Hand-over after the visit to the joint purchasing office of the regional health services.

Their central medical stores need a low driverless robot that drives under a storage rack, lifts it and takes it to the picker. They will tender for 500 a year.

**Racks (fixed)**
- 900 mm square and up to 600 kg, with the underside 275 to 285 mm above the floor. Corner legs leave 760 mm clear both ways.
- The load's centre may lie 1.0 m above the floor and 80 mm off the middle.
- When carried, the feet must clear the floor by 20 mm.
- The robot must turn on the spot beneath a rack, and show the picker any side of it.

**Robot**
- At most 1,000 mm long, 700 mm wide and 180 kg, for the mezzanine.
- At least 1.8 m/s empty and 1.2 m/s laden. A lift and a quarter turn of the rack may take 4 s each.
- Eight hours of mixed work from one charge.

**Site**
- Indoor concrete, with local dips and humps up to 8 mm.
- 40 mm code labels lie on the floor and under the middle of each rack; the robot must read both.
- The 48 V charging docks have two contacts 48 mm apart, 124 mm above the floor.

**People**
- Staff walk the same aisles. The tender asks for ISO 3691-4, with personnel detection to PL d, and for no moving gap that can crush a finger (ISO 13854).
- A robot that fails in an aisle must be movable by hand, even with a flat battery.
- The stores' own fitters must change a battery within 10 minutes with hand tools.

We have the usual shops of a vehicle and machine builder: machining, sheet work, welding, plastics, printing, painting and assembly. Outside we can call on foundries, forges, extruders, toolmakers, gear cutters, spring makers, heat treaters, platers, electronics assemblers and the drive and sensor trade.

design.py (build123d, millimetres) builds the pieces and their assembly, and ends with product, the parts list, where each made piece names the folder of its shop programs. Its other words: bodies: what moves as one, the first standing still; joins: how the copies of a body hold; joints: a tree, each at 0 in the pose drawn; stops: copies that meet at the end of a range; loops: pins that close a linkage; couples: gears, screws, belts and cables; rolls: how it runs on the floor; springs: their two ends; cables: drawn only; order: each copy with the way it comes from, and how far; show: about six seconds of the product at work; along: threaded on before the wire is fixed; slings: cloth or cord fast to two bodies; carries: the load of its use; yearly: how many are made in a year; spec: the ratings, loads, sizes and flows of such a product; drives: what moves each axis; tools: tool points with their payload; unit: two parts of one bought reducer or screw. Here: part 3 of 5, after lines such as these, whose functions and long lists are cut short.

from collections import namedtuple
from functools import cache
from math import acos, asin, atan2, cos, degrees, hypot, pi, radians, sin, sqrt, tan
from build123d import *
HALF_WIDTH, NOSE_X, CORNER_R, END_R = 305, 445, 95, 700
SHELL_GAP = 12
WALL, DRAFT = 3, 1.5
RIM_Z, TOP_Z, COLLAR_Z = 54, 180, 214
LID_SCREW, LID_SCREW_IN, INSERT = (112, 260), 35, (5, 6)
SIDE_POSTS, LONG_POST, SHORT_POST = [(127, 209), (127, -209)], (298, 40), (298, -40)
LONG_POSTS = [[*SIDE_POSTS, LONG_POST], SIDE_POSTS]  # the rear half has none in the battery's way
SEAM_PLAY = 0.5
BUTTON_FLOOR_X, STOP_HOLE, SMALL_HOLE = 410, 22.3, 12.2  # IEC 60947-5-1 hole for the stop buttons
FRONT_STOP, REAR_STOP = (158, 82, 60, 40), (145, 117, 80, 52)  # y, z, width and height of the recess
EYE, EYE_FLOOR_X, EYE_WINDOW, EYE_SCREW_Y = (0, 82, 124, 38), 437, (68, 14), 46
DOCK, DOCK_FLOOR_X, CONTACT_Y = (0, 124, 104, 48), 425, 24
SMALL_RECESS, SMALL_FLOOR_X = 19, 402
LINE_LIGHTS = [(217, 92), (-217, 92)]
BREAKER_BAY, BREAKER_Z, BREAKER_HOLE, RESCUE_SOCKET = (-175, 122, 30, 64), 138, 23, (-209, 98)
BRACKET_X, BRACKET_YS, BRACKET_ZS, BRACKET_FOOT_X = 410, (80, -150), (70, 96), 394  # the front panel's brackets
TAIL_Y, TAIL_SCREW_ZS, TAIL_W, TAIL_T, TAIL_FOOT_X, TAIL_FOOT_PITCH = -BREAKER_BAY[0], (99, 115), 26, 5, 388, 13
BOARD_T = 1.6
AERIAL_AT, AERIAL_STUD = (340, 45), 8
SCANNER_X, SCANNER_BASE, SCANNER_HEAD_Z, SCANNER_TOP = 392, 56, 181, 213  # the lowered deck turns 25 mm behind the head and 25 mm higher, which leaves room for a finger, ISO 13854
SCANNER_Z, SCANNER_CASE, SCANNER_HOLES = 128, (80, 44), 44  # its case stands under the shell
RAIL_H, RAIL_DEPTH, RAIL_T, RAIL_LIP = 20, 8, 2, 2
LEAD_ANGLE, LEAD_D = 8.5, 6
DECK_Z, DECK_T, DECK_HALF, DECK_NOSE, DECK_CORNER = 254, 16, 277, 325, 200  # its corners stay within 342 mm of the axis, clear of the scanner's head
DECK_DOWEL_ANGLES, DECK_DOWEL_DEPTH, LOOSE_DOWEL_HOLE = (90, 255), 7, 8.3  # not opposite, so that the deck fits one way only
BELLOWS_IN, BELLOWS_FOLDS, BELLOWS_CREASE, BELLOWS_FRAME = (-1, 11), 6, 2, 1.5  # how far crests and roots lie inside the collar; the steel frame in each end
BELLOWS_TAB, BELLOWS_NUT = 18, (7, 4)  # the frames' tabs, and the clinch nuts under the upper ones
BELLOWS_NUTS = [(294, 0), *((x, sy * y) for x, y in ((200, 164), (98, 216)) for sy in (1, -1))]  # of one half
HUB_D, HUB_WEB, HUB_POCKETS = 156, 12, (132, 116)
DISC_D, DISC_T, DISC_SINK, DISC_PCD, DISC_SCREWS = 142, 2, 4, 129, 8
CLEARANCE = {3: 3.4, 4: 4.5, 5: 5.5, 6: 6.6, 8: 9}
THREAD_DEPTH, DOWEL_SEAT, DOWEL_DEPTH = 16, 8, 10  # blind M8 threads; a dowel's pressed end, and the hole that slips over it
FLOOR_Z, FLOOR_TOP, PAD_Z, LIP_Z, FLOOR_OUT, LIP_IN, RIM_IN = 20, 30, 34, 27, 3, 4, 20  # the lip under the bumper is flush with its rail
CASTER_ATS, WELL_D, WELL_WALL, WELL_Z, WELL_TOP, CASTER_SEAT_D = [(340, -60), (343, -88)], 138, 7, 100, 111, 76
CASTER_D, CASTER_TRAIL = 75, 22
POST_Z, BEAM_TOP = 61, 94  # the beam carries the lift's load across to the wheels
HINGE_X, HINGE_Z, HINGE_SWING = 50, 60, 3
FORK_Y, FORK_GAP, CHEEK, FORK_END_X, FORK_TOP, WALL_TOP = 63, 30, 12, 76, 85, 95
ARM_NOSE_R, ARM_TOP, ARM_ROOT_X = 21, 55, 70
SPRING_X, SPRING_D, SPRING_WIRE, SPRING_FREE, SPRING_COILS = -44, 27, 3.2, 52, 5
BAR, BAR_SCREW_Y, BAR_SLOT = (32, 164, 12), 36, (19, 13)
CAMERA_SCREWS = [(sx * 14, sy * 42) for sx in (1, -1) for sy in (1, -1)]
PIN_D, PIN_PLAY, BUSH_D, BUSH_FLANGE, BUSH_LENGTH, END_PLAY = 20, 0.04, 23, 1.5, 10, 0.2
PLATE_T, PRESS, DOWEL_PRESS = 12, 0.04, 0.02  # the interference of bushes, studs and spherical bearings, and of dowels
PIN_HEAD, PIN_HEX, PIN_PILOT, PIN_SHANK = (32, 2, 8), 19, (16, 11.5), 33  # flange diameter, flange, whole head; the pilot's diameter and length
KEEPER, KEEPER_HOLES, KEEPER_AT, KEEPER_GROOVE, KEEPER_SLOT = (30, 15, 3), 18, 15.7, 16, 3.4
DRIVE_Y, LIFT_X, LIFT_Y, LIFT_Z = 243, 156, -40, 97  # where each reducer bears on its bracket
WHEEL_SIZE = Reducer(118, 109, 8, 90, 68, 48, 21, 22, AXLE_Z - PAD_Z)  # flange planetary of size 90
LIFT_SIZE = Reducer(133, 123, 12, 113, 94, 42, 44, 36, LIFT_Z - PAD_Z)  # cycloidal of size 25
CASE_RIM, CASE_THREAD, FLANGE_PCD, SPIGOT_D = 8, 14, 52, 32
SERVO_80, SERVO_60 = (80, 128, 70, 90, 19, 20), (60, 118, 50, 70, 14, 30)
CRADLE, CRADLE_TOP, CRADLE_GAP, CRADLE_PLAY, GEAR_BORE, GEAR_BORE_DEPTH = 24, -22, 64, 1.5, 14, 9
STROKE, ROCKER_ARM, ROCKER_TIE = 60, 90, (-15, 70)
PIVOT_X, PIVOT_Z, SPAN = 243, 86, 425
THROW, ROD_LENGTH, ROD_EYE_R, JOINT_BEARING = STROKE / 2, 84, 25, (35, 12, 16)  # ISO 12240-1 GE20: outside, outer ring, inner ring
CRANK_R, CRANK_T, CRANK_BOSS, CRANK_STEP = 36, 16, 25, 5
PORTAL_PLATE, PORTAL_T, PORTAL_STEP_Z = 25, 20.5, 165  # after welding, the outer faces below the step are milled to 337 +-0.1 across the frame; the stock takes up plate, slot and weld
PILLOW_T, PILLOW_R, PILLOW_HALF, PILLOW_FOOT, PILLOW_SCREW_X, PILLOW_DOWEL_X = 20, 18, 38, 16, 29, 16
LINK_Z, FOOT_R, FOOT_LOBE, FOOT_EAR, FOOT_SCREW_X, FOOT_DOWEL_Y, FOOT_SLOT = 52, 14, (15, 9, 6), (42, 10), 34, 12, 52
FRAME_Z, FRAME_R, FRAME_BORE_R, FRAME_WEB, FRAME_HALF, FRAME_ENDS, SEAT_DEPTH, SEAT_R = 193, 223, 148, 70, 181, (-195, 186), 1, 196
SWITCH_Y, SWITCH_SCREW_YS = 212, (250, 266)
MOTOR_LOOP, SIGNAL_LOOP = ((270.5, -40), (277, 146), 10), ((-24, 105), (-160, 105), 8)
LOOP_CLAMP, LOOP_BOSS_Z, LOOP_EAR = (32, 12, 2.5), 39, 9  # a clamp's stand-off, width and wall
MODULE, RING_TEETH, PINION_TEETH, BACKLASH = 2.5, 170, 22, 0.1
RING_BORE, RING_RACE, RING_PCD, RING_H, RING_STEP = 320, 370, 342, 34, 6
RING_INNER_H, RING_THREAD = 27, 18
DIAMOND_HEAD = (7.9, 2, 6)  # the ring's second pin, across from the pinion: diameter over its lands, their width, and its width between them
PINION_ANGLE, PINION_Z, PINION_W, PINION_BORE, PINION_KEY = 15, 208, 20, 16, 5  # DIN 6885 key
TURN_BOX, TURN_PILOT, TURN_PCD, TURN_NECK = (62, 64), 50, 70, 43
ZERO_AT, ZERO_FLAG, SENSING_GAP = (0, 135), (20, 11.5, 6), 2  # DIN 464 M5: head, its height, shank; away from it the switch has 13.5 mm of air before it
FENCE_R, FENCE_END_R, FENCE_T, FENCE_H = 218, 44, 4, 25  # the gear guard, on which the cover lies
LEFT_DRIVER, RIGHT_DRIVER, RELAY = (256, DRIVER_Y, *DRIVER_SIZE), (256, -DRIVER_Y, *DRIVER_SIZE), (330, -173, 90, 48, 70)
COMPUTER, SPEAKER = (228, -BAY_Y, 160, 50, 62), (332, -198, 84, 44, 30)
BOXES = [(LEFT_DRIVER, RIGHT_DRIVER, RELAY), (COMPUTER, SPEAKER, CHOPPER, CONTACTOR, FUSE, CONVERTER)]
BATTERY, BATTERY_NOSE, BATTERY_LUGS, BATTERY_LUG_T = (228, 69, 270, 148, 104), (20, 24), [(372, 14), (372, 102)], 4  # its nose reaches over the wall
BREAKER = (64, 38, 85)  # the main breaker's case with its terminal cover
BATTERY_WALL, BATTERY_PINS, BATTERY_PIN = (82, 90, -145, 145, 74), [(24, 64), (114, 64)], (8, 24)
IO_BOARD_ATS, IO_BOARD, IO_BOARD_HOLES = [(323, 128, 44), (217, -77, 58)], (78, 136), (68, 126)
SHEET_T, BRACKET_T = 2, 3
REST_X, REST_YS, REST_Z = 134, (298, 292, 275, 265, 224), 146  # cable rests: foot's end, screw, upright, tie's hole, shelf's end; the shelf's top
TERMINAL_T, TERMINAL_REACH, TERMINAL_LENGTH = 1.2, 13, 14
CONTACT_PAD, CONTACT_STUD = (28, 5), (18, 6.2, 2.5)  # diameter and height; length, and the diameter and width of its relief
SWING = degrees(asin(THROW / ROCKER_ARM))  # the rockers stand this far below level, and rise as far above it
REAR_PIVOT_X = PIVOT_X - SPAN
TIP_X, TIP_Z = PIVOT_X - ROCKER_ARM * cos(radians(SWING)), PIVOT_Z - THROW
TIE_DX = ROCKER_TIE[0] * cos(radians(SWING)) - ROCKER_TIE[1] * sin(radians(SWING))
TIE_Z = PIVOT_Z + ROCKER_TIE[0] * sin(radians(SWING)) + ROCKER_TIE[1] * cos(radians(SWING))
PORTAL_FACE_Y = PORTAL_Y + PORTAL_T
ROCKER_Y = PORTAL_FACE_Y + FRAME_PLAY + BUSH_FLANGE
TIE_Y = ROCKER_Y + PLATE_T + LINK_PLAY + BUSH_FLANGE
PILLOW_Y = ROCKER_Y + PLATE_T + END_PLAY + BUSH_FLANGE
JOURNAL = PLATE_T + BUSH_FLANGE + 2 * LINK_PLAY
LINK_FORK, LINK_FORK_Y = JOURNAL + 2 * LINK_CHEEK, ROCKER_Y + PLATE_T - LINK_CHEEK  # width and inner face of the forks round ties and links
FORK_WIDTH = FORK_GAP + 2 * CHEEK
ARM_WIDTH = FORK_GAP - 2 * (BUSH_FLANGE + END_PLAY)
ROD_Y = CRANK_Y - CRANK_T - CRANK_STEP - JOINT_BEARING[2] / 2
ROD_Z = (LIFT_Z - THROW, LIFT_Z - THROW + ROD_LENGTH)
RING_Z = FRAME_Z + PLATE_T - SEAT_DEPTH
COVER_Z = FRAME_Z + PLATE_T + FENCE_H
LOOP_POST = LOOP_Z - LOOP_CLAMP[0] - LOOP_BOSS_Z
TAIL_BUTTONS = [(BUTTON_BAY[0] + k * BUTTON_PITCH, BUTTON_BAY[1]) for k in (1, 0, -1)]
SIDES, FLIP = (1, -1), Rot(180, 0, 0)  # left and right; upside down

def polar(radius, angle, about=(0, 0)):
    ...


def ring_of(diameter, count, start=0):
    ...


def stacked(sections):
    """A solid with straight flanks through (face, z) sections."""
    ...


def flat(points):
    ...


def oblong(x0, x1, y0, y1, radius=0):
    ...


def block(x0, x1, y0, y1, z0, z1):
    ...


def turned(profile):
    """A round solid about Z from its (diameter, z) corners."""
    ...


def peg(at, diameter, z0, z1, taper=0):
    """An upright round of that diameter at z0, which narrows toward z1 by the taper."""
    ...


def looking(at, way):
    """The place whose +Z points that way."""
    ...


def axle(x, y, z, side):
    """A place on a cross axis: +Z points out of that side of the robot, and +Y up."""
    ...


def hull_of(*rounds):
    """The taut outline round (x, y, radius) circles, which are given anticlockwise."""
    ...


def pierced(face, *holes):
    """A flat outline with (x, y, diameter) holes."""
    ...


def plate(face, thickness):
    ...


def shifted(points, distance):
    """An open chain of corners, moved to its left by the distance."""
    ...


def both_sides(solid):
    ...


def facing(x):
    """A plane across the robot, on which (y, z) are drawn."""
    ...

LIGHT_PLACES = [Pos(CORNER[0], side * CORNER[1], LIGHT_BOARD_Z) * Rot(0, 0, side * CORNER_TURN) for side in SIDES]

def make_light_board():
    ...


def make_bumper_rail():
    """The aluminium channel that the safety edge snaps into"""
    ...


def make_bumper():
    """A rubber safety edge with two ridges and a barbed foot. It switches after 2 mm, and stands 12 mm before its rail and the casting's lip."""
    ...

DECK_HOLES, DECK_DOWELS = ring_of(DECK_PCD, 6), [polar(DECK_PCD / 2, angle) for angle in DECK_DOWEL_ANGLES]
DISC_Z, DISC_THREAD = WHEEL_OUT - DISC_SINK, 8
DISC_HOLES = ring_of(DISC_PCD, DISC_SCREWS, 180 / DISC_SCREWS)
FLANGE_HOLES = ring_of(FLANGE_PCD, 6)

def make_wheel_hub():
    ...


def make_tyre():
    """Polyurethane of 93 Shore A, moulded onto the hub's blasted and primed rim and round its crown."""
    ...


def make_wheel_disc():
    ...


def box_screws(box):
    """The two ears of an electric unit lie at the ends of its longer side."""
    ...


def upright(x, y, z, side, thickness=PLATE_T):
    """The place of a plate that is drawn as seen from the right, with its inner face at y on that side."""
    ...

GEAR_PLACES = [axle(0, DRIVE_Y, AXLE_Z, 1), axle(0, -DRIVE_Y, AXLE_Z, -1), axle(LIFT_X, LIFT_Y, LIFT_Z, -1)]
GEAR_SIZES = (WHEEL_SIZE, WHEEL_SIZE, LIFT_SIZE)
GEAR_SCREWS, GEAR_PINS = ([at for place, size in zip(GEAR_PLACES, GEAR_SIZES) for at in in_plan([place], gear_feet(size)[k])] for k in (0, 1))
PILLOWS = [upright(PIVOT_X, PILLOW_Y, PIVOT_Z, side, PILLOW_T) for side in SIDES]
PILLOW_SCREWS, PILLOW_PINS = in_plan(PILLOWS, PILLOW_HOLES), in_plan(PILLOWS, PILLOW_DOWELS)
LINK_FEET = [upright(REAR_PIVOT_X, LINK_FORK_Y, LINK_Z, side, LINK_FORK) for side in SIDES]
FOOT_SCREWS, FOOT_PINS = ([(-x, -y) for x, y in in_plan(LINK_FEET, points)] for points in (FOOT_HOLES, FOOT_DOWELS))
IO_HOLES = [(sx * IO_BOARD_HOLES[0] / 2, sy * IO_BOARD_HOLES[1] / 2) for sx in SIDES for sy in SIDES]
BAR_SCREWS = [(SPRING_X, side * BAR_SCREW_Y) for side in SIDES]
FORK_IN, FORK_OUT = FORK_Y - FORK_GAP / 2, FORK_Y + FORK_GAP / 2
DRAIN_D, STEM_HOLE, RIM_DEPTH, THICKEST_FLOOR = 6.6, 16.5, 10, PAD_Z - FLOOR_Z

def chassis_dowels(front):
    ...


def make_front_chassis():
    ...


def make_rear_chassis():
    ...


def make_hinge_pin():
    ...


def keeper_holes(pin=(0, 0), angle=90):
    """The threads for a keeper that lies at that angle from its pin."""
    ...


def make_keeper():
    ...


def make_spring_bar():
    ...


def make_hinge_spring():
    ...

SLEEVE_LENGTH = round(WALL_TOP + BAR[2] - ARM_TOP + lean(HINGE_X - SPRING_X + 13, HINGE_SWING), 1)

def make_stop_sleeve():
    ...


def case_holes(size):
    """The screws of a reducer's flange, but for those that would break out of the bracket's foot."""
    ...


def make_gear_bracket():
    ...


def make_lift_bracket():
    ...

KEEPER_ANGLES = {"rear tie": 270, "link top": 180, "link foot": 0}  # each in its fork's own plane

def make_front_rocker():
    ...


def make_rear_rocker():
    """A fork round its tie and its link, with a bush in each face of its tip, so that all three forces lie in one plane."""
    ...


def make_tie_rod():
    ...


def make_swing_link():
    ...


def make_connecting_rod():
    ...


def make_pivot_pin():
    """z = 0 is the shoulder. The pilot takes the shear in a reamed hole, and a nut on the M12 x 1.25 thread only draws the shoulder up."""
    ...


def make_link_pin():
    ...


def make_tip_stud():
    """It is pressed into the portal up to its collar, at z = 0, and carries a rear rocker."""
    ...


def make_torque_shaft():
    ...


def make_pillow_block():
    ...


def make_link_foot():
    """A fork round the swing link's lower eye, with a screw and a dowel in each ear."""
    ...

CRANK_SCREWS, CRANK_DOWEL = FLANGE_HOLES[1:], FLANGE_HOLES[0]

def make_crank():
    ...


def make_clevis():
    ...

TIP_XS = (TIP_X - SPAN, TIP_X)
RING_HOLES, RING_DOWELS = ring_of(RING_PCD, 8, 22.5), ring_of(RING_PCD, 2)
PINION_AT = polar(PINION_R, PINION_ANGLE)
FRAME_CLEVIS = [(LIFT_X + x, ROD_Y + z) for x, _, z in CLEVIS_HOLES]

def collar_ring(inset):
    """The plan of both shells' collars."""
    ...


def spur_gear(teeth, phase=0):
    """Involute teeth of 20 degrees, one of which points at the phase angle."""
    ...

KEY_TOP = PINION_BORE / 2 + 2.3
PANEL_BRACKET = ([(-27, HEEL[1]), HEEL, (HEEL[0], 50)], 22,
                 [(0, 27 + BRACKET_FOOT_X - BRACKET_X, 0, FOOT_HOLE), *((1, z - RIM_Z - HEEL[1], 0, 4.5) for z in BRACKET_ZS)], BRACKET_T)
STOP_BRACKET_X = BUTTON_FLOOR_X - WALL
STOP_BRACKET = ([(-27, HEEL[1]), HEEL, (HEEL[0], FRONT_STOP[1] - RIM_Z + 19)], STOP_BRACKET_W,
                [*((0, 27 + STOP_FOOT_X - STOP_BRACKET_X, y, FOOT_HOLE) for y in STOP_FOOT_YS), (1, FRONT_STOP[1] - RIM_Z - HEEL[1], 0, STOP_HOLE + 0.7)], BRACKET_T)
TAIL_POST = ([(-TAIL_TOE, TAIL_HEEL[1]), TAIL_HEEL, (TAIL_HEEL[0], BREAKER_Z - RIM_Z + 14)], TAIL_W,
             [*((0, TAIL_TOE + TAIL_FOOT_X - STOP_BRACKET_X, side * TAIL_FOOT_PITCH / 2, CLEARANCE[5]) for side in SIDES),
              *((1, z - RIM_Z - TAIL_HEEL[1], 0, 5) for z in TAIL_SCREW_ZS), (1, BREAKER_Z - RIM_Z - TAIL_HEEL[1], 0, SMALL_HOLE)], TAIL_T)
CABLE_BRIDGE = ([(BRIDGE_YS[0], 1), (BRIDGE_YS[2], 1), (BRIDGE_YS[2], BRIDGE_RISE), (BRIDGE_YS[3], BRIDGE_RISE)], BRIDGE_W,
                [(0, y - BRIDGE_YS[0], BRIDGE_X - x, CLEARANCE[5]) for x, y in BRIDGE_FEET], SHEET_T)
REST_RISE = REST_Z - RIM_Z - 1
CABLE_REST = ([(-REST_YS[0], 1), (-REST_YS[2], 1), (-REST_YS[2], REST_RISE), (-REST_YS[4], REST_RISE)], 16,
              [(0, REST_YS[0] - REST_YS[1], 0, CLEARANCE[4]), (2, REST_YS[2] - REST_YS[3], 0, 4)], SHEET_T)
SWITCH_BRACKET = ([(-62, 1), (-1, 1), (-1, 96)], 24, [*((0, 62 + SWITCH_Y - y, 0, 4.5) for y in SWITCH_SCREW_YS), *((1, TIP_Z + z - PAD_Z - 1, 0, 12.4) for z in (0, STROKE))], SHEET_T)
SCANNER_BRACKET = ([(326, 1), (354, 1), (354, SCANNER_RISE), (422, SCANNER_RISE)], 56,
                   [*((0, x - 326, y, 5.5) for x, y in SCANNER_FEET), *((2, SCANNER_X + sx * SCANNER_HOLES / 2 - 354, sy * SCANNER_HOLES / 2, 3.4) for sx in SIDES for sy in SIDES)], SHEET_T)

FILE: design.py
def bent(line, width, holes, t):
    left, right = (shifted(line, way * t / 2) for way in SIDES)
    with BuildPart() as part:
        with BuildSketch(Plane.XZ) as section:
            Polygon(*right, *reversed(left), align=None)
            for a, b, c, inner, outer in zip(line, line[1:], line[2:], left[1:], right[1:]):
                if (b[0] - a[0]) * (c[1] - b[1]) < (b[1] - a[1]) * (c[0] - b[0]):
                    inner, outer = outer, inner
                fillet(section.vertices().sort_by_distance((*outer, 0))[0], 2 * t)
                fillet(section.vertices().sort_by_distance((*inner, 0))[0], t)
        extrude(amount=width / 2, both=True)
        for leg, run, y, diameter in holes:
            a, b = (Vector(x, y, z) for x, z in line[leg:leg + 2])
            way = (b - a).normalized()
            add(peg((0, 0), diameter, -t, t).moved(looking(a + way * run, (-way.Z, 0, way.X))), mode=Mode.SUBTRACT)
    return part.part


def make_panel_bracket():
    return bent(*PANEL_BRACKET)


def make_front_stop_bracket():
    """It takes a blow on the stop button to the chassis, past the panel."""
    return bent(*STOP_BRACKET)


def make_tail_post():
    """The rear panel is screwed to two of these. The right one backs the stop button, and the left one carries the main breaker."""
    return bent(*TAIL_POST)


def make_cable_bridge():
    """It keeps the cables that cross the tail out of the battery's way."""
    return bent(*CABLE_BRIDGE)


def make_cable_rest():
    """The harness is tied to one of these on each side of the hinge."""
    return bent(*CABLE_REST)


def make_switch_bracket():
    return bent(*SWITCH_BRACKET)


def make_scanner_bracket():
    return bent(*SCANNER_BRACKET)


def make_charge_contact():
    """A round pad on an M8 stud; z = 0 bears on the panel."""
    (pad, high), (length, neck, relief) = CONTACT_PAD, CONTACT_STUD
    with BuildPart() as part:
        add(turned([(0, high), (pad - 2, high), (pad, high - 1), (pad, 0), (neck, 0), (neck, -relief), (8, -relief), (8, 1 - length), (6, -length), (0, -length)]))
    return part.part


# Its sockets, as (x, y); they stand 7 high. Each light board has one, in the middle of its inner edge.
IO_SOCKETS = {"left light": (29, 48), "stop": (29, 30), "left line": (29, 15), "edge": (29, 2), "right light": (29, -11), "right line": (29, -24), "button": (29, -37), "speaker": (29, -50),
              "bus 1": (-29, 46), "bus 2": (-29, 27), "bus 3": (-29, 8), "safety": (-29, -19), "spare": (-14, 60), "lift up": (0, 60), "deck zero": (-18, -60)}
LIGHT_SOCKET, SOCKET_H = (CORNER_R - 25, 0), 7


def make_io_board():
    """One of these serves each half: it reads the switches and drives the lights, and reports over CAN."""
    return plate(pierced(oblong(-IO_BOARD[0] / 2, IO_BOARD[0] / 2, -IO_BOARD[1] / 2, IO_BOARD[1] / 2, 3), *((*at, 3.2) for at in IO_HOLES)), BOARD_T)


# ======================================================================== bought parts, to their catalogue sizes


def solid(*bodies, less=()):
    with BuildPart() as part:
        add(list(bodies))
        if less:
            add(list(less), mode=Mode.SUBTRACT)
    return part.part


def hexagon(across_flats, z0, z1):
    return Solid.extrude(flat([(*at, z0) for at in ring_of(across_flats / cos(pi / 6), 6)]), (0, 0, z1 - z0))


def shank(size, length):
    return [(0, -length), (size * 0.8, -length), (size, 0.1 * size - length)]


@cache
def cap_screw(size, length):
    head, key = {3: (5.5, 2.5), 4: (7, 3), 5: (8.5, 4), 6: (10, 5), 8: (13, 6)}[size]
    return solid(turned([*shank(size, length), (size, 0), (head, 0), (head, 0.9 * size), (0.9 * head, size), (0, size)]), less=[hexagon(key, 0.45 * size, size)])


@cache
def button_screw(size, length):
    head, key = {3: (5.7, 2), 4: (7.6, 2.5), 5: (9.5, 3), 6: (10.5, 4), 8: (14, 5)}[size]
    high = 0.55 * size
    crown = [(head, 0), (head, 0.15 * high), (0.88 * head, 0.45 * high), (0.68 * head, 0.76 * high), (0.45 * head, high), (0, high)]
    return solid(turned([*shank(size, length), (size, 0), *crown]), less=[hexagon(key, 0.4 * high, high)])


@cache
def sunk_screw(size, length):
    head = 2.24 * size
    return solid(turned([*shank(size, length), (size, (size - head) / 2), (head, 0), (0, 0)]), less=[hexagon({6: 4, 8: 5}[size], -0.4 * size, 0)])


@cache
def tapping_screw(length):
    return solid(turned([(0, -length), (0.7, -length), (3.5, 2.8 - length), (3.5, 0), (6.6, 0), (6.6, 1.5), (4.5, 2.9), (0, 2.9)]), less=[block(-2, 2, -0.4, 0.4, 1.5, 3), block(-0.4, 0.4, -2, 2, 1.5, 3)])


@cache
def nut(size, across_flats, height):
    return solid(hexagon(across_flats, 0, height), less=[peg((0, 0), size, 0, height)])


@cache
def lock_nut():
    return solid(hexagon(24, 0, 14.8), peg((0, 0), 22.6, 14.8, 19.6, 19), less=[peg((0, 0), 16, 0, 20)])


@cache
def washer(bore, outside, thickness):
    return solid(turned([(bore, 0), (outside, 0), (outside, thickness), (bore, thickness)]))


@cache
def dowel(diameter, length):
    lead = diameter / 10
    return solid(turned([(0, 0), (0.8 * diameter, 0), (diameter, lead), (diameter, length - lead), (0.8 * diameter, length), (0, length)]))


def diamond_pin(diameter, length):
    """A dowel whose upper half is relieved along X, so that its distance to the round one may scatter."""
    head, land, waist = DIAMOND_HEAD
    half = [(land / 2, -head / 2), (waist / 2, 0), (land / 2, head / 2)]
    with BuildPart() as part:
        with BuildSketch():
            Polygon(*half, (0, diameter), *((-x, -y) for x, y in half), (0, -diameter), align=None)
        extrude(amount=length)
        add(dowel(head, length), mode=Mode.INTERSECT)
        add(dowel(diameter, length / 2))
    return part.part


def spacer(length):
    return solid(hexagon(10, 0, length), peg((0, 0), 6, 0, -10), less=[peg((0, 0), 6, length, length - 14)])


def bush():
    """z = 0 is the flange's back; the sleeve points to +z."""
    r = (BUSH_D + PRESS) / 2
    with BuildPart() as part:
        with BuildSketch(Plane.XZ) as section:
            Polygon((PIN_D / 2, -BUSH_FLANGE), (15, -BUSH_FLANGE), (15, 0), (r, 0), (r, BUSH_LENGTH - 0.6), (r - 0.3, BUSH_LENGTH), (PIN_D / 2, BUSH_LENGTH), align=None)
            fillet(section.vertices().sort_by_distance((r, 0, 0))[0], 1.25)
            fillet(section.vertices().sort_by_distance((PIN_D / 2, -BUSH_FLANGE, 0))[0], 1.25 + BUSH_FLANGE)
        revolve(axis=Axis.Z)
    return part.part


def heat_insert():
    bore, length = INSERT
    return solid(turned([(4, 0), (bore, 0), (bore, -length), (4, -length)]))


def thumb_screw():
    """DIN 464; z = 0 bears on the work."""
    head, high, length = ZERO_FLAG
    return solid(turned([*shank(5, length), (5, 0), (head / 2, 0), (head / 2, high - 4), (head, high - 4), (head, high - 0.4), (head - 0.8, high), (0, high)]))


def ball(diameter, width):
    return Solid.make_sphere(diameter / 2) & block(-20, 20, -20, 20, -width / 2, width / 2)


def joint_bearing_ball():
    return solid(ball(29, JOINT_BEARING[2]), less=[peg((0, 0), PIN_D, -10, 10)])


def joint_bearing_race():
    outside, width, _ = JOINT_BEARING
    return solid(peg((0, 0), outside, -width / 2, width / 2), less=[ball(29.08, width + 2)])


def motor_socket(servo):
    """Where the motor's plug sits, in its own coordinates; the lead leaves toward +X."""
    return 13, servo[0] / 2 + 7, 32 - servo[1]


def servo_case(servo):
    """Flange, stator, and the cap over brake and encoder; z = 0 is the flange face."""
    square, length, pilot, circle, shaft, _ = servo
    half, (_, plug_y, plug_z) = square / 2, motor_socket(servo)
    with BuildPart() as part:
        extrude(oblong(-half, half, -half, half, 6), amount=-8)
        with BuildSketch(Plane.XY.offset(-8)) as stator:
            Rectangle(square, square)
            chamfer(stator.vertices(), square - (circle - 10.5) / sqrt(2))
        extrude(amount=28 - length)
        add([peg((0, 0), pilot, 0, 3), peg((0, 0), square - 12, 20 - length, -length), block(-13, 13, half - 1, plug_y + 7, plug_z - 9, plug_z + 9)])
        add([peg((0, 0), shaft + 0.1, 3, -12), peg((0, 0), 0.55 * square + 1, -12, 45 - length), peg((0, 0), shaft + 0.1, 45 - length, 12 - length)], mode=Mode.SUBTRACT)
        add([peg(at, CLEARANCE[5], 0, -8) for at in ring_of(circle, 4, 45)], mode=Mode.SUBTRACT)
    return part.part


def servo_key(servo, play=0):
    """A DIN 6885 key or, with play, its way in the hub."""
    shaft, reach = servo[4:]
    width, high = {19: (6, 2.5), 14: (5, 2)}[shaft]
    return block(0, shaft / 2 + high + play, -width / 2, width / 2, *((0, reach - 1) if play else (5, reach - 2)))


def servo_rotor(servo):
    square, length, _, _, shaft, reach = servo
    return solid(peg((0, 0), shaft, reach, 13 - length), peg((0, 0), 0.55 * square, -12.05, 45.05 - length), servo_key(servo))


def reducer_case(size):
    """z = 0 bears on the bracket; the motor's flange is at -size.case."""
    (square, _, pilot, circle, _, _), back, nose, out = SERVO_80, -size.case, size.reach - 6, size.output
    inside = [(0, back), (pilot, back), (pilot, back + 3.2), (34.1, back + 3.2), (34.1, 9.95), (44.1, 9.95), (44.1, 17.9), (out + 3, 17.9), (out + 3, 30.05), (out + 0.1, 30.05), (out + 0.1, nose), (0, nose)]
    outside = [(0, -CASE_RIM), (size.flange, -CASE_RIM), (size.flange, 0), (size.nose - 0.03, 0), (size.nose - 0.03, nose - 1), (size.nose - 2, nose), (0, nose)]
    adapter = plate(oblong(-square / 2, square / 2, -square / 2, square / 2, 6), size.case).moved(Pos(0, 0, back))
    holes = [peg(at, CLEARANCE[5], 0, -CASE_RIM) for at in case_holes(size)] + [peg(at, 5, back, back + 11) for at in ring_of(circle, 4, 45)]
    return solid(turned(outside), adapter, peg((0, 0), size.nose, back + 12, 0), less=[turned(inside), *holes])


def reducer_input(length):
    """The sun shaft, keyed to the motor."""
    socket = [peg((0, 0), SERVO_80[4], 0, SERVO_80[5] + 1), servo_key(SERVO_80, 0.1)]
    return solid(peg((0, 0), 34, 4 - length, 10), peg((0, 0), 44, 10, 17.9), less=[cut.moved(Pos(0, 0, -length)) for cut in socket])


def reducer_output(size, threads, dowels=()):
    """The carrier with its flange and spigot."""
    d, face = size.output, size.reach
    body = turned([(0, 18), (d + 2.9, 18), (d + 2.9, 30), (d, 30), (d, face), (SPIGOT_D - 0.03, face), (SPIGOT_D - 0.03, face + 4), (0, face + 4)])
    return solid(body, less=[peg(at, 8, face, face - 15) for at in threads] + [peg(at, 8, face, face - DOWEL_SEAT) for at in dowels])


TURN_INPUT = axle(0, -TURN_NECK, -TURN_BOX[1] / 2, 1)  # the turn motor's flange, from the gearbox's top face


def turn_gearbox():
    half, height = TURN_BOX[0] / 2, TURN_BOX[1]
    body = [plate(oblong(-half, half, -half, half, 4), height).moved(Pos(0, 0, -height)), peg((0, 0), TURN_PILOT - 0.03, 0, 4), plate(oblong(-30, 30, -30, 30, 6), 14).moved(TURN_INPUT)]
    inlet = [peg((0, 0), SERVO_60[2], 0, 3.2), peg((0, 0), 24.1, 0, 32.1), *(peg(at, 5, 0, 9) for at in ring_of(SERVO_60[3], 4, 45))]
    outlet = turned([(0, 4), (22.1, 4), (22.1, -4.95), (40.1, -4.95), (40.1, -19.05), (20.1, -19.05), (20.1, -56), (0, -56)])
    return solid(*body, less=[outlet, *(cut.moved(TURN_INPUT) for cut in inlet), *(peg(at, 6, 0, -12) for at in ring_of(TURN_PCD, 4, 45))])


def turn_input():
    return solid(peg((0, 0), 24, 4, 32), less=[peg((0, 0), SERVO_60[4], 0, SERVO_60[5] + 0.5), servo_key(SERVO_60, 0.1)])


TURN_SHAFT_END = PINION_Z + PINION_W - FRAME_Z - 0.5


def turn_output():
    seat, end = PINION_Z - FRAME_Z, TURN_SHAFT_END
    shaft = turned([(0, -55), (20, -55), (20, -19), (40, -19), (40, -5), (22, -5), (22, seat), (PINION_BORE - 0.01, seat), (PINION_BORE - 0.01, end), (0, end)])
    return solid(shaft, block(4, KEY_TOP - 0.3, -PINION_KEY / 2 + 0.01, PINION_KEY / 2 - 0.01, seat + 2, end - 1.5), less=[peg((0, 0), 6, end, end - 14)])


def raceway(play):
    return [(RING_RACE - play, RING_STEP + 5 - play), (RING_RACE - 8 - play, RING_STEP + 9 - play / 2), (RING_RACE - 8 - play, RING_STEP + 12 + play / 2), (RING_RACE - play, RING_STEP + 16 + play)]


RING_SCREW_Z = 19


def slewing_inner():
    top = RING_INNER_H
    holes = [peg(at, d, z, top) for at in RING_HOLES for d, z in ((CLEARANCE[8], 0), (GEAR_BORE, RING_SCREW_Z))] + [peg(at, 8, 0, 10) for at in RING_DOWELS]
    return solid(turned([(RING_BORE, 0), (RING_RACE - 0.1, 0), *raceway(0.1), (RING_RACE - 0.1, top), (RING_BORE, top)]), less=holes)


def slewing_outer():
    teeth = plate(spur_gear(RING_TEETH, PINION_ANGLE + 180 / RING_TEETH), RING_H - RING_STEP).moved(Pos(0, 0, RING_STEP))
    bore = turned([(0, 0), (RING_RACE, 0), *raceway(0), (RING_RACE, RING_H), (0, RING_H)])
    return solid(teeth, less=[bore, *(peg(at, 8, RING_H, RING_H - RING_THREAD) for at in DECK_HOLES), *(peg(at, 8 - DOWEL_PRESS, RING_H, RING_H - DOWEL_DEPTH) for at in DECK_DOWELS)])


def caster_stem():
    """Caster parts have their origin on the floor, under the swivel. A hex key in the stem's end holds it against its nut."""
    end = WELL_Z + 36
    return solid(turned([(0, 83), (40, 83), (40, 87), (28, 87), (28, 92), (70, 92), (70, WELL_Z), (16, WELL_Z), (16, end), (0, end)]), less=[hexagon(8, end - 10, end)])


CASTER_AXLE = axle(-CASTER_TRAIL, 0, CASTER_D / 2, -1)


def caster_fork():
    leg = plate(hull_of((0, 0, 15), (CASTER_TRAIL + 20, 42, 4), (CASTER_TRAIL - 24, 42, 4)), 12).moved(CASTER_AXLE * Pos(0, 0, -6))
    race = turned([(0, 82.9), (40.1, 82.9), (40.1, 87.05), (28.1, 87.05), (28.1, 92), (0, 92)])
    return solid(peg((0, 0), 68, 78, 91.95), leg, less=[race, peg((0, 0), 15.06, -7, 7).moved(CASTER_AXLE)])


def caster_wheels():
    half = [(15, 6.1), (26, 6.1), (28, 7.5), (CASTER_D - 4, 7.5), (CASTER_D, 9.5), (CASTER_D, 25), (CASTER_D - 4, 27), (52, 27), (48, 23), (24, 23), (22, 27), (0, 27)]
    return solid(turned([*half, *((d, -z) for d, z in reversed(half))]))


def socket(at, way, diameter):
    """A keyed plug that stands 8 out from a face."""
    return peg((0, 0), diameter, -1, 8).moved(looking(at, way))


def electric_unit(box, sockets, fins=0):
    """A case on a base with two ears, with plugs (x, y, diameter) on its top."""
    _, _, length, width, height = box
    x, y = (length / 2 - 10, width / 2) if length > width else (length / 2, width / 2 - 10)
    with BuildPart() as part:
        extrude(oblong(-length / 2, length / 2, -width / 2, width / 2, 3), amount=3)
        extrude(oblong(-x, x, -y, y, 3), amount=height)
        chamfer(part.edges().group_by(Axis.Z)[-1], 1.5)
        add([socket((u, v, height), (0, 0, 1), d) for u, v, d in sockets])
        add([peg(at, CLEARANCE[4], 0, 3) for at in box_screws((0, 0, *box[2:]))], mode=Mode.SUBTRACT)
        for k in range(fins):
            add(both_sides(block(6 - x, x - 6, y - 4, y, 8 + 6 * k, 11 + 6 * k)), mode=Mode.SUBTRACT)
    return part.part


DRIVER_PLUGS = {"first": (-42, -16, 18), "second": (28, 8, 18), "power": (-4, -14, 22), "power on": (58, -16, 22), "bus": (44, 22, 10), "bus on": (44, 0, 10), "stop": (60, 18, 12),
                "speed": (62, 3, 10), "release": (-60, -3, 8)}
COMPUTER_PLUGS = {"floor": (-56, 14, 9), "deck": (-44, -14, 9), "eye": (-16, -4, 9), "scanner": (2, 2, 10), "battery": (46, -18, 8), "bus": (62, -2, 10), "aerial": (62, -19, 8)}
RELAY_PLUGS = {"rear": (-22, 12, 12), "front": (-8, 12, 12), "left stop": (6, 12, 12), "scanner": (24, 12, 12), "coil": (-26, -12, 10), "supply": (-12, -12, 10), "bus": (6, -12, 10), "right stop": (24, -12, 12),
               "lift down": (-15, 0, 9), "speed": (-1, 0, 9), "select": (15, 0, 9), "release": (29, 0, 8)}
CONTACTOR_PLUGS = {"in": (9, -8, 20), "out": (-9, 5, 20), "chopper": (12, 19, 9), "coil": (-12, -18, 8)}
FUSE_PLUGS = {"battery": (-6, -10, 20), "out": (7, 11, 20), "converter": (12, -14, 8)}
CONVERTER_PLUGS = {"in": (22, 5, 10), "out": (2, -10, 10)}
CHOPPER_PLUGS, SPEAKER_PLUGS = {"in": (0, 19, 9)}, {"in": (-24, 12, 8)}
PACK_END, PACK_SIDE = (size / 2 for size in BATTERY[2:4])
BATTERY_PLUGS = {"power": ((121, -PACK_SIDE, 89), (0, -1, 0), 20), "on": ((126, -PACK_SIDE, 70), (0, -1, 0), 8), "rescue": ((117, -PACK_SIDE, 63), (0, -1, 0), 8),
                 "bus": ((PACK_END, -61, 93), (1, 0, 0), 10), "plus": ((PACK_END, 46, 34), (1, 0, 0), 10), "minus": ((PACK_END, 16, 18), (1, 0, 0), 10)}  # all within reach of the tail opening
BREAKER_PLUGS = {name: ((BREAKER[0] / 2, 8, z), (1, 0, 0), 20) for name, z in (("in", -46), ("out", -70))}


def speaker():
    """It sounds downward, through holes in the floor."""
    grille = [peg(at, 3, 0, 2) for at in ((0, 0), *ring_of(14, 6), *ring_of(28, 12))]
    return solid(electric_unit(SPEAKER, SPEAKER_PLUGS.values()), less=grille)


def battery():
    """z = 0 slides on the rails."""
    (x, y, _, _, height), (reach, chin) = BATTERY, BATTERY_NOSE
    with BuildPart() as part:
        extrude(oblong(-PACK_END - reach, PACK_END, -PACK_SIDE, PACK_SIDE, 4), amount=height)
        fillet(part.edges().group_by(Axis.Z)[-1], 3)
        add(block(-PACK_END - reach, -PACK_END, -PACK_SIDE, PACK_SIDE, 0, chin), mode=Mode.SUBTRACT)
        add([block(PACK_END - 18, PACK_END, -45, 45, 56, 80), block(PACK_END - 18, PACK_END - 4, -45, 45, 80, 94)], mode=Mode.SUBTRACT)  # hand hold
        for lx, ly in BATTERY_LUGS:
            extrude(pierced(oblong(PACK_END - 5, lx - x + 8, ly - y - 10, ly - y + 10, 3), (lx - x, ly - y, CLEARANCE[6])), amount=BATTERY_LUG_T, dir=(0, 0, 1))
        add([socket(*plug) for plug in BATTERY_PLUGS.values()])
        add([peg((0, 0), LOOSE_DOWEL_HOLE, 0, 14).moved(looking((-PACK_END, py - y, pz - RIM_Z), (1, 0, 0))) for py, pz in BATTERY_PINS], mode=Mode.SUBTRACT)
    return part.part


def main_breaker():
    """z = 0 bears on the back of its post."""
    width, height, depth = BREAKER
    case = plate(oblong(-width / 2, width / 2, -height / 2, height / 2, 2), depth).moved(Pos(0, 0, -depth))
    return solid(case, peg((0, 0), 12, 0, 12), *(socket(*plug) for plug in BREAKER_PLUGS.values()), less=[peg((0, 0), 5.1, 2, 12)])


def breaker_toggle():
    return solid(turned([(0, 2), (5, 2), (5, 13), (7, 20), (5, 22), (0, 22)]))


def rescue_socket():
    """IEC 61076-2-111 M12, L-coded; z = 0 bears on the panel."""
    body = turned([(0, -20), (12, -20), (12, 0), (15, 0), (15, 6), (11, 6), (11, 1), (8.5, 1), (8.5, 6), (0, 6)])
    return solid(body, less=[peg(at, 1.6, 6, -2) for at in ring_of(5, 4, 45)])


CAMERA_PLUG = ((0, 26, -22), (0, 1, 0), 10)


def code_camera():
    """It looks along +z through a ring of lights; z = 0 is the mounting face."""
    ears = plate(pierced(oblong(-20, 20, -48, 48, 4), *((*at, CLEARANCE[4]) for at in CAMERA_SCREWS)), 4).moved(Pos(0, 0, -4))
    barrel = turned([(0, 0), (44, 0), (44, 9), (40, 9), (36, 4), (18, 4), (18, 8), (0, 8)])
    return solid(ears, plate(oblong(-26, 26, -26, 26, 5), 35).moved(Pos(0, 0, -35)), barrel, socket(*CAMERA_PLUG))


SCANNER_SCREWS = [(sx * SCANNER_HOLES / 2, sy * SCANNER_HOLES / 2) for sx in SIDES for sy in SIDES]
SCANNER_PLUGS = {name: ((x, side * SCANNER_CASE[0] / 2, z), (0, side, 0), 12) for name, x, side, z in (("data", -26, 1, 26), ("fields", -26, -1, 26), ("select", -8, -1, 14))}


def scanner():
    (square, high), half, neck = SCANNER_CASE, SCANNER_BASE / 2, SCANNER_HEAD_Z - SCANNER_Z
    top = SCANNER_TOP - SCANNER_HEAD_Z
    head = turned([(0, 0), (50, 0), (50, 3), (48, 4), (46, top - 2), (42, top), (0, top)]).moved(Pos(0, 0, neck))
    case = [plate(oblong(-square / 2, square / 2, -square / 2, square / 2, 8), high), plate(oblong(-half, half, -half, half, 5), neck)]
    return solid(*case, head, *(socket(*plug) for plug in SCANNER_PLUGS.values()), less=[peg(at, 3, 0, 7) for at in SCANNER_SCREWS])


EYE_PLUG = ((26, 10, -9), (0, 1, 0), 8)


def depth_camera():
    """It looks along +z; z = 0 bears on the back of the panel's pocket."""
    ears = plate(pierced(oblong(-52, 52, -6, 6, 3), *((s * EYE_SCREW_Y, 0, 4) for s in SIDES)), 2).moved(Pos(0, 0, -11))
    lenses = [peg((x, 0), 8, 0, -1) for x in (-24, -8, 24)]
    return solid(plate(oblong(-38, 38, -10, 10, 4), 15).moved(Pos(0, 0, -15)), ears, socket(*EYE_PLUG), less=lenses)

def stop_switch():
    """z = 0 bears on the panel."""
    return solid(turned([(0, -44), (19, -44), (19, -30), (22, -30), (22, 0), (35, 0), (35, 4), (33, 5), (24, 5), (24, 7), (14.1, 7), (14.1, -8), (0, -8)]))


def stop_mushroom():
    return solid(turned([(0, -2), (14, -2), (14, 11), (28, 11), (30, 12.5), (30, 20), (27, 23), (18, 24.6), (0, 25)]))


def panel_barrel(length, lens):
    """A 12 mm push button or line light; z = 0 bears on the panel."""
    return solid(turned([(0, -length), (12, -length), (12, 0), (15, 0), (15, 2), (13, 3), (9, 3), (9, 3 + lens), (0, 3 + lens)]))


def proximity_switch():
    """IEC 60947-5-2 form M12; z = 0 is its sensing face."""
    return solid(turned([(0, 0), (11, 0), (12, -0.5), (12, -34), (9, -34), (9, -42), (0, -42)]))


def ring_terminal():
    """An M8 cable lug, bent square; its barrel stands on -X."""
    tongue = pierced(hull_of((0, 0, 7.5), (-TERMINAL_REACH, 0, 3.5)), (0, 0, 8.4))
    return solid(plate(tongue, TERMINAL_T), peg((-TERMINAL_REACH, 0), 6.5, 0, TERMINAL_LENGTH))


def cable_tie():
    """A loop through a cable rest and round its end, drawn before it is pulled tight"""
    x0, x1, z0, z1 = -REST_YS[3] + 0.5, -REST_YS[4], REST_RISE - 1, REST_RISE + 12.5
    with BuildPart() as part:
        with BuildSketch(Plane.XZ):
            add(oblong(x0 - 1, x1 + 1, z0 - 1, z1 + 1, 1.2))
            add(oblong(x0, x1, z0, z1), mode=Mode.SUBTRACT)
        extrude(amount=1.25, both=True)
    return part.part


def cable_clamp(bore):
    """A rubber-lined clamp on a stand-off with an M6 stud; z = 0 is its seat, and the cable runs along X."""
    reach, width, wall = LOOP_CLAMP
    band, eye = (peg((0, reach), d, -width / 2, width / 2).moved(facing(0).location) for d in (bore + 2 * wall, bore))
    return solid(peg((0, 0), 6, -10, reach), hexagon(10, 0, reach - bore), band, less=[eye])


def bellows_frame(screws, hole, start):
    """A flat half ring from x = start, with a tab for each screw."""
    with BuildSketch() as sketch:
        for x, y in screws:
            add(hull_of((x, y, BELLOWS_TAB / 2), (*polar(BELLOWS_TAB, degrees(atan2(y, x)), (x, y)), BELLOWS_TAB / 2)))
        with BuildSketch():
            add(collar_ring(BELLOWS_IN[0]))
            add(collar_ring(BELLOWS_IN[1]), mode=Mode.SUBTRACT)
        add(collar_ring(BELLOWS_IN[0]), mode=Mode.INTERSECT)
        add(oblong(start, NOSE_X, -HALF_WIDTH, HALF_WIDTH), mode=Mode.INTERSECT)
    return plate(pierced(sketch.face(), *((*at, hole) for at in screws)), BELLOWS_FRAME)


def bellows_foot():
    """The shell's screws hold it on the collar. It ends short of the gap between the shells, where the cloth hangs slack."""
    return bellows_frame([*LONG_POSTS[0], SHORT_POST], CLEARANCE[6], SHELL_GAP)


def bellows_head():
    return solid(bellows_frame(BELLOWS_NUTS, 4, SEAM_PLAY), *(washer(4, *BELLOWS_NUT).moved(Pos(*at, -BELLOWS_NUT[1])) for at in BELLOWS_NUTS))


def bellows_cloth():
    """One half, drawn shut; its folds hold 120 mm, of which stroke and hinge use 80. Hook-and-loop flaps join it to the other half"""
    low, high = COLLAR_Z + BELLOWS_FRAME, COVER_Z - BELLOWS_FRAME
    creases = [((BELLOWS_IN[0], BELLOWS_IN[1] - BELLOWS_CREASE)[k % 2], low + (high - low) * k / (2 * BELLOWS_FOLDS)) for k in range(2 * BELLOWS_FOLDS + 1)]
    with BuildPart() as part:
        add(stacked([(collar_ring(inset), z) for inset, z in creases]))
        add(stacked([(collar_ring(inset + BELLOWS_CREASE), z) for inset, z in creases]), mode=Mode.SUBTRACT)
        split(bisect_by=Plane.YZ)
    return part.part


def grommet():
    """A rubber sleeve through the bumper rail and the chassis' rim; z = 0 is the rail's seat."""
    return solid(turned([(3.6, RAIL_T), (LEAD_D + 0.04, RAIL_T), (LEAD_D + 0.04, -RIM_DEPTH), (3.6, -RIM_DEPTH)]))


def aerial():
    blade = plate(hull_of((22, 0, 11), (66, 0, 11)), 9).moved(Pos(0, 0, 5))
    return solid(peg((0, 0), 8, 0, -AERIAL_STUD), peg((0, 0), 16, 0, 5), block(-7, 20, -6, 6, 5, 14), blade)


# ======================================================================== places

HERE, REAR = Pos(), Rot(0, 0, 180)
HALVES = (HERE, REAR)
WHEEL_GEARS, LIFT_GEAR = GEAR_PLACES[:2], GEAR_PLACES[2]
WHEELS = [gear * Pos(0, 0, WHEEL_SIZE.reach) for gear in WHEEL_GEARS]
CRANK_AT = LIFT_GEAR * Pos(0, 0, LIFT_SIZE.reach) * Rot(0, 0, -90)
MOTORS = [gear * Pos(0, 0, -size.case) for gear, size in zip(GEAR_PLACES, GEAR_SIZES)]
REDUCER_SCREWS = [[gear * Pos(*at, -CASE_RIM) * FLIP for at in case_holes(size)] for gear, size in zip(GEAR_PLACES, GEAR_SIZES)]
TURN_GEAR = Pos(*PINION_AT, FRAME_Z)
TURN_MOTOR = TURN_GEAR * TURN_INPUT * Rot(0, 0, 90)
PINION_TURN = Rot(0, 0, 180 + PINION_ANGLE)
CASTERS = [Pos(end * x, end * y) for end, (x, y) in zip(SIDES, CASTER_ATS)]
CLEVIS_AT = axle(LIFT_X, ROD_Y, ROD_Z[1], -1)
KEPT_PINS = [*(axle(HINGE_X, side * (FORK_OUT + CHEEK), HINGE_Z, side) for side in SIDES), CLEVIS_AT * Pos(0, 0, FORK_WIDTH / 2)]
SPRING_SEATS = [Pos(SPRING_X, side * FORK_Y, ARM_TOP) for side in SIDES]
ROD_EYES = [axle(LIFT_X, ROD_Y, z, -1) for z in ROD_Z]
CAMERAS = [Pos(0, 0, WALL_TOP) * Rot(0, 180, 0), Pos(0, 0, FRAME_Z)]
DECK_AT = Pos(0, 0, DECK_Z - DECK_T)
RING_AT = Pos(0, 0, RING_Z)
SCANNER_AT = Pos(SCANNER_X, 0, SCANNER_Z)
AERIAL_PLACE = REAR * Pos(*AERIAL_AT, TOP_Z)
POST_TOP = COLLAR_Z - WALL

# The six pivots of one side of the lift, as (x, z, the face that the bush's flange bears on)
PIVOTS = {"front tip": (TIP_XS[1], TIP_Z, ROCKER_Y), "rear tip": (TIP_XS[0], TIP_Z, LINK_FORK_Y), "front tie": (PIVOT_X + TIE_DX, TIE_Z, TIE_Y), "rear tie": (REAR_PIVOT_X + TIE_DX, TIE_Z, TIE_Y),
          "link top": (REAR_PIVOT_X, PIVOT_Z, TIE_Y), "link foot": (REAR_PIVOT_X, LINK_Z, TIE_Y)}
NUTTED = {"front tip": (PORTAL_FACE_Y, PORTAL_T), "front tie": (ROCKER_Y + PLATE_T, PLATE_T)}  # the face under each pivot pin's shoulder, and the plate's thickness
FORK_FACE_Y = LINK_FORK_Y + LINK_FORK


def pivot_place(name, y, side):
    x, z, _ = PIVOTS[name]
    return axle(x, side * y, z, side)


def keeper_angle(name):
    return KEEPER_ANGLES[name] + (0 if name == "link foot" else SWING)


PIN_PLACES = [pivot_place(name, y, side) for side in SIDES for name, (y, _) in NUTTED.items()]
PIN_BACKS = [pivot_place(name, y - thickness, side) * FLIP for side in SIDES for name, (y, thickness) in NUTTED.items()]
LINK_PINS = [pivot_place(name, FORK_FACE_Y, side) * Rot(0, 0, side * (90 - keeper_angle(name))) for side in SIDES for name in KEEPER_ANGLES]
STUDS = [pivot_place("rear tip", PORTAL_FACE_Y, side) for side in SIDES]
BUSH_PLACES = [pivot_place(name, y, side) for side in SIDES for name, (_, _, y) in PIVOTS.items()] + [axle(PIVOT_X, side * PILLOW_Y, PIVOT_Z, side) for side in SIDES]
BUSH_PLACES += [axle(HINGE_X, side * FORK_Y + face * ARM_WIDTH / 2, HINGE_Z, -face) for side in SIDES for face in SIDES]
BUSH_PLACES += [pivot_place("rear tip", FORK_FACE_Y, side) * FLIP for side in SIDES]


def on_panel(half, x, at):
    return half * facing(x).location * Pos(*at[:2])


def behind(place, depth=WALL):
    """Turned round, on the far side of a wall."""
    return place * Pos(0, 0, -depth) * FLIP


def spots(places, points, z=0):
    return [place * Pos(*point, z) for place in places for point in points]


def bay(half, box):
    return half * Pos(*box[:2], PAD_Z)


STOPS = [on_panel(HERE, BUTTON_FLOOR_X, FRONT_STOP), on_panel(REAR, BUTTON_FLOOR_X, REAR_STOP)]
LINES = [on_panel(HERE, SMALL_FLOOR_X, at) for at in LINE_LIGHTS]
BUTTONS = [on_panel(REAR, BUTTON_FLOOR_X, at) for at in TAIL_BUTTONS]
RESCUE_AT = on_panel(REAR, SMALL_FLOOR_X, RESCUE_SOCKET)
BREAKER_AT = on_panel(REAR, STOP_BRACKET_X - TAIL_T, (-TAIL_Y, BREAKER_Z))
CONTACTS = [on_panel(REAR, DOCK_FLOOR_X, (side * CONTACT_Y, DOCK[1])) for side in SIDES]
EYE_AT = on_panel(HERE, EYE_FLOOR_X - WALL, EYE)
PANEL_SCREWS = [behind(on_panel(HERE, BRACKET_X, (y, z)), BRACKET_T) for y in BRACKET_YS for z in BRACKET_ZS]
MOTOR_CLAMPS, SIGNAL_CLAMPS = ([Pos(*hung, FRAME_Z) * Rot(0, 0, start) * FLIP, Pos(*stood, LOOP_BOSS_Z + LOOP_POST) * Rot(0, 0, end)]
                               for (hung, stood, _), start, end in ((MOTOR_LOOP, 90, 85), (SIGNAL_LOOP, 180, 180)))
RESTS = [half * Pos(REST_X, 0, RIM_Z) * Rot(0, 0, -90 * side) for half in HALVES for side in SIDES]
SENSING_Y = PORTAL_FACE_Y + JOURNAL + PIN_HEAD[2] + SENSING_GAP
SWITCHES = [*(axle(TIP_X, SENSING_Y, TIP_Z + z, -1) for z in (0, STROKE)), DECK_AT * Pos(*ZERO_AT, -ZERO_FLAG[1] - SENSING_GAP)]
SWITCH_NUTS = [axle(TIP_X, SWITCH_Y + y, TIP_Z + z, way) for y, way in ((0, -1), (SHEET_T, 1)) for z in (0, STROKE)] + [Pos(*ZERO_AT, FRAME_Z + PLATE_T)]
BOX_SCREWS = [half * Pos(*at, PAD_Z + 3) for half, boxes in zip(HALVES, BOXES) for box in boxes for at in box_screws(box)]
PACK = REAR * Pos(*BATTERY[:2], RIM_Z)
LIGHT_BOARDS = [half * place for half in HALVES for place in LIGHT_PLACES]
IO_BOARDS = [half * Pos(*at) for half, at in zip(HALVES, IO_BOARD_ATS)]
POST_TOPS = [half * Pos(*at, COLLAR_Z) for half, posts in zip(HALVES, LONG_POSTS) for at in (*posts, SHORT_POST)]
BIG_WASHER, PINION_WASHER, STEM_WASHER, PLAIN_WASHER, SHELL_WASHER = (8.4, 23, 4), (6.6, 22, 2), (17, 30, 3), (8.4, 16, 1.6), (6.4, 18, 1.6)
PIN_WASHER, STUD_WASHER = (13, 24, 2.5), (9, 28, 3)
CONTACT_NUT = 6.8
TERMINALS = [behind(at, WALL + PLAIN_WASHER[2] + CONTACT_NUT) * Rot(0, 0, 180) for at in CONTACTS]
CRANK_END = CRANK_AT * Pos(THROW, 0, CRANK_T + CRANK_STEP + JOINT_BEARING[2])
PINION_TOP = Pos(*PINION_AT, PINION_Z + PINION_W)

if __name__ == "__main__":
    hub, tyre, disc = make_wheel_hub(), make_tyre(), make_wheel_disc()
    rail, bumper, light_board, io_board = make_bumper_rail(), make_bumper(), make_light_board(), make_io_board()
    hinge_pin, keeper, spring, sleeve = make_hinge_pin(), make_keeper(), make_hinge_spring(), make_stop_sleeve()
    gear_bracket, panel_bracket, contact = make_gear_bracket(), make_panel_bracket(), make_charge_contact()
    front_rocker, rear_rocker, tie_rod, swing_link = make_front_rocker(), make_rear_rocker(), make_tie_rod(), make_swing_link()
    link_foot, pillow_block, tail_post = make_link_foot(), make_pillow_block(), make_tail_post()
    motor_clamp, signal_clamp, cable_post, cover_post = cable_clamp(MOTOR_LOOP[2]), cable_clamp(SIGNAL_LOOP[2]), spacer(LOOP_POST), spacer(FENCE_H)
    cloth, foot_frame, head_frame = bellows_cloth(), bellows_foot(), bellows_head()
    pivot_pin, link_pin, tip_stud, insert = make_pivot_pin(), make_link_pin(), make_tip_stud(), heat_insert()
    cable_rest, tie, terminal, lead_grommet = make_cable_rest(), cable_tie(), ring_terminal(), grommet()
    motor, rotor, driver = servo_case(SERVO_80), servo_rotor(SERVO_80), electric_unit(LEFT_DRIVER, DRIVER_PLUGS.values(), fins=6)
    wheel_reducer, wheel_sun, wheel_flange = reducer_case(WHEEL_SIZE), reducer_input(WHEEL_SIZE.case), reducer_output(WHEEL_SIZE, FLANGE_HOLES)
    stem, fork, twin_wheels, camera = caster_stem(), caster_fork(), caster_wheels(), code_camera()
    dry_bush, race, eye_ball, long_post, short_post = bush(), joint_bearing_race(), joint_bearing_ball(), spacer(POST_TOP - POST_Z), spacer(POST_TOP - WELL_TOP)
    stop, mushroom, line_light, button, switch = stop_switch(), stop_mushroom(), panel_barrel(30, 0.5), panel_barrel(20, 1.5), proximity_switch()
    assembly = Compound(children=[
        HERE * make_front_chassis(),  # Front chassis-1
        REAR * make_rear_chassis(),  # Rear chassis-1
        *[at * dry_bush for at in BUSH_PLACES],  # Bush
        *[at * hinge_pin for at in KEPT_PINS],  # Hinge pin
        *[at * keeper for at in spots(KEPT_PINS + LINK_PINS, [(0, KEEPER_AT)])],  # Keeper
        *[at * button_screw(5, 12) for at in spots(KEPT_PINS + LINK_PINS, keeper_holes(), KEEPER[2])],  # Keeper screw
        *[at * sleeve for at in SPRING_SEATS],  # Stop sleeve
        *[at * spring for at in SPRING_SEATS],  # Hinge spring
        Pos(SPRING_X, 0, WALL_TOP) * make_spring_bar(),  # Spring bar-1
        *[Pos(*at, WALL_TOP + BAR[2]) * cap_screw(8, 30) for at in BAR_SCREWS],  # Bar screw
        *[at * washer(*BIG_WASHER) for at in (*spots(SPRING_SEATS, [(0, 0)], SLEEVE_LENGTH), CRANK_END)],  # Thick washer
        *[at * cap_screw(8, 80) for at in spots(SPRING_SEATS, [(0, 0)], SLEEVE_LENGTH + BIG_WASHER[2])],  # Sleeve screw
        *[at * stem for at in CASTERS],  # Caster stem
        *[at * fork for at in CASTERS],  # Caster fork
        *[at * CASTER_AXLE * twin_wheels for at in CASTERS],  # Caster wheels
        *[at * Pos(0, 0, WELL_TOP) * washer(*STEM_WASHER) for at in CASTERS],  # Caster washer
        *[at * Pos(0, 0, WELL_TOP + STEM_WASHER[2]) * lock_nut() for at in CASTERS],  # Caster nut

        *[at * gear_bracket for at in WHEEL_GEARS],  # Gear bracket
        LIFT_GEAR * make_lift_bracket(),  # Lift bracket-1
        *[at * dowel(6, 16) for k, half in enumerate(HALVES) for at in spots([half], chassis_dowels(not k), PAD_Z - DOWEL_SEAT)],  # Bracket dowel
        *[Pos(*at, FLOOR_Z) * FLIP * sunk_screw(8, 25) for at in GEAR_SCREWS],  # Bracket screw
        *[at * cap_screw(5, 20) for screws in REDUCER_SCREWS for at in screws],  # Reducer screw
        *[at * motor for at in MOTORS],  # Servo motor
        *[at * rotor for at in MOTORS],  # Servo rotor
        *[behind(at, 8) * cap_screw(5, 16) for at in spots(MOTORS, ring_of(SERVO_80[3], 4, 45)) + spots([TURN_MOTOR], ring_of(SERVO_60[3], 4, 45))],  # Motor screw
        *[at * wheel_reducer for at in WHEEL_GEARS],  # Wheel reducer
        *[at * wheel_sun for at in WHEEL_GEARS],  # Wheel sun
        *[at * wheel_flange for at in WHEEL_GEARS],  # Wheel flange
        *[at * hub for at in WHEELS],  # Wheel hub
        *[at * tyre for at in WHEELS],  # Tyre
        *[at * cap_screw(8, 25) for at in spots(WHEELS, FLANGE_HOLES, HUB_WEB)],  # Wheel screw
        *[at * Pos(0, 0, DISC_Z) * disc for at in WHEELS],  # Wheel disc
        *[at * button_screw(3, 8) for at in spots(WHEELS, DISC_HOLES, DISC_Z + DISC_T)],  # Disc screw

        LIFT_GEAR * reducer_case(LIFT_SIZE),  # Lift reducer-1
        LIFT_GEAR * reducer_input(LIFT_SIZE.case),  # Lift sun-1
        CRANK_AT * Pos(0, 0, -LIFT_SIZE.reach) * reducer_output(LIFT_SIZE, CRANK_SCREWS, [CRANK_DOWEL]),  # Lift flange-1
        CRANK_AT * make_crank(),  # Crank-1
        CRANK_AT * Pos(*CRANK_DOWEL, -DOWEL_SEAT) * dowel(8, 16),  # Crank dowel-1
        *[at * cap_screw(8, 20) for at in spots([CRANK_AT], CRANK_SCREWS, CRANK_T - GEAR_BORE_DEPTH)],  # Crank screw
        CRANK_END * Pos(0, 0, BIG_WASHER[2]) * button_screw(8, 16),  # Crank pin screw-1
        ROD_EYES[0] * Pos(0, 0, -PLATE_T / 2) * Rot(0, 0, 90) * make_connecting_rod(),  # Connecting rod-1
        *[at * race for at in ROD_EYES],  # Rod bearing race
        *[at * eye_ball for at in ROD_EYES],  # Rod bearing ball
        CLEVIS_AT * make_clevis(),  # Clevis-1
        *[Pos(*at, RING_Z) * sunk_screw(8, 25) for at in FRAME_CLEVIS],  # Clevis screw
        axle(PIVOT_X, 0, PIVOT_Z, -1) * make_torque_shaft(),  # Torque shaft-1
        *[upright(PIVOT_X, ROCKER_Y, PIVOT_Z, side) * Rot(0, 0, SWING) * front_rocker for side in SIDES],  # Front rocker
        *[at * pillow_block for at in PILLOWS],  # Pillow block
        *[Pos(*at, PAD_Z + PILLOW_FOOT) * cap_screw(8, 30) for at in PILLOW_SCREWS],  # Pillow screw
        *[upright(REAR_PIVOT_X, LINK_FORK_Y, PIVOT_Z, side, LINK_FORK) * Rot(0, 0, SWING) * rear_rocker for side in SIDES],  # Rear rocker
        *[upright(REAR_PIVOT_X + TIE_DX, TIE_Y, TIE_Z, side) * tie_rod for side in SIDES],  # Tie rod
        *[upright(REAR_PIVOT_X, TIE_Y, LINK_Z, side) * Rot(0, 0, 90) * swing_link for side in SIDES],  # Swing link
        *[at * link_foot for at in LINK_FEET],  # Link foot
        *[at * button_screw(8, 20) for at in spots([REAR], FOOT_SCREWS, PAD_Z + FOOT_EAR[1])],  # Link foot screw
        *[at * link_pin for at in LINK_PINS],  # Link pin
        *[at * pivot_pin for at in PIN_PLACES],  # Pivot pin
        *[at * washer(*PIN_WASHER) for at in PIN_BACKS],  # Pivot washer
        *[at * Pos(0, 0, PIN_WASHER[2]) * nut(12, 18, 6) for at in PIN_BACKS],  # Pivot nut
        *[at * tip_stud for at in STUDS],  # Tip stud
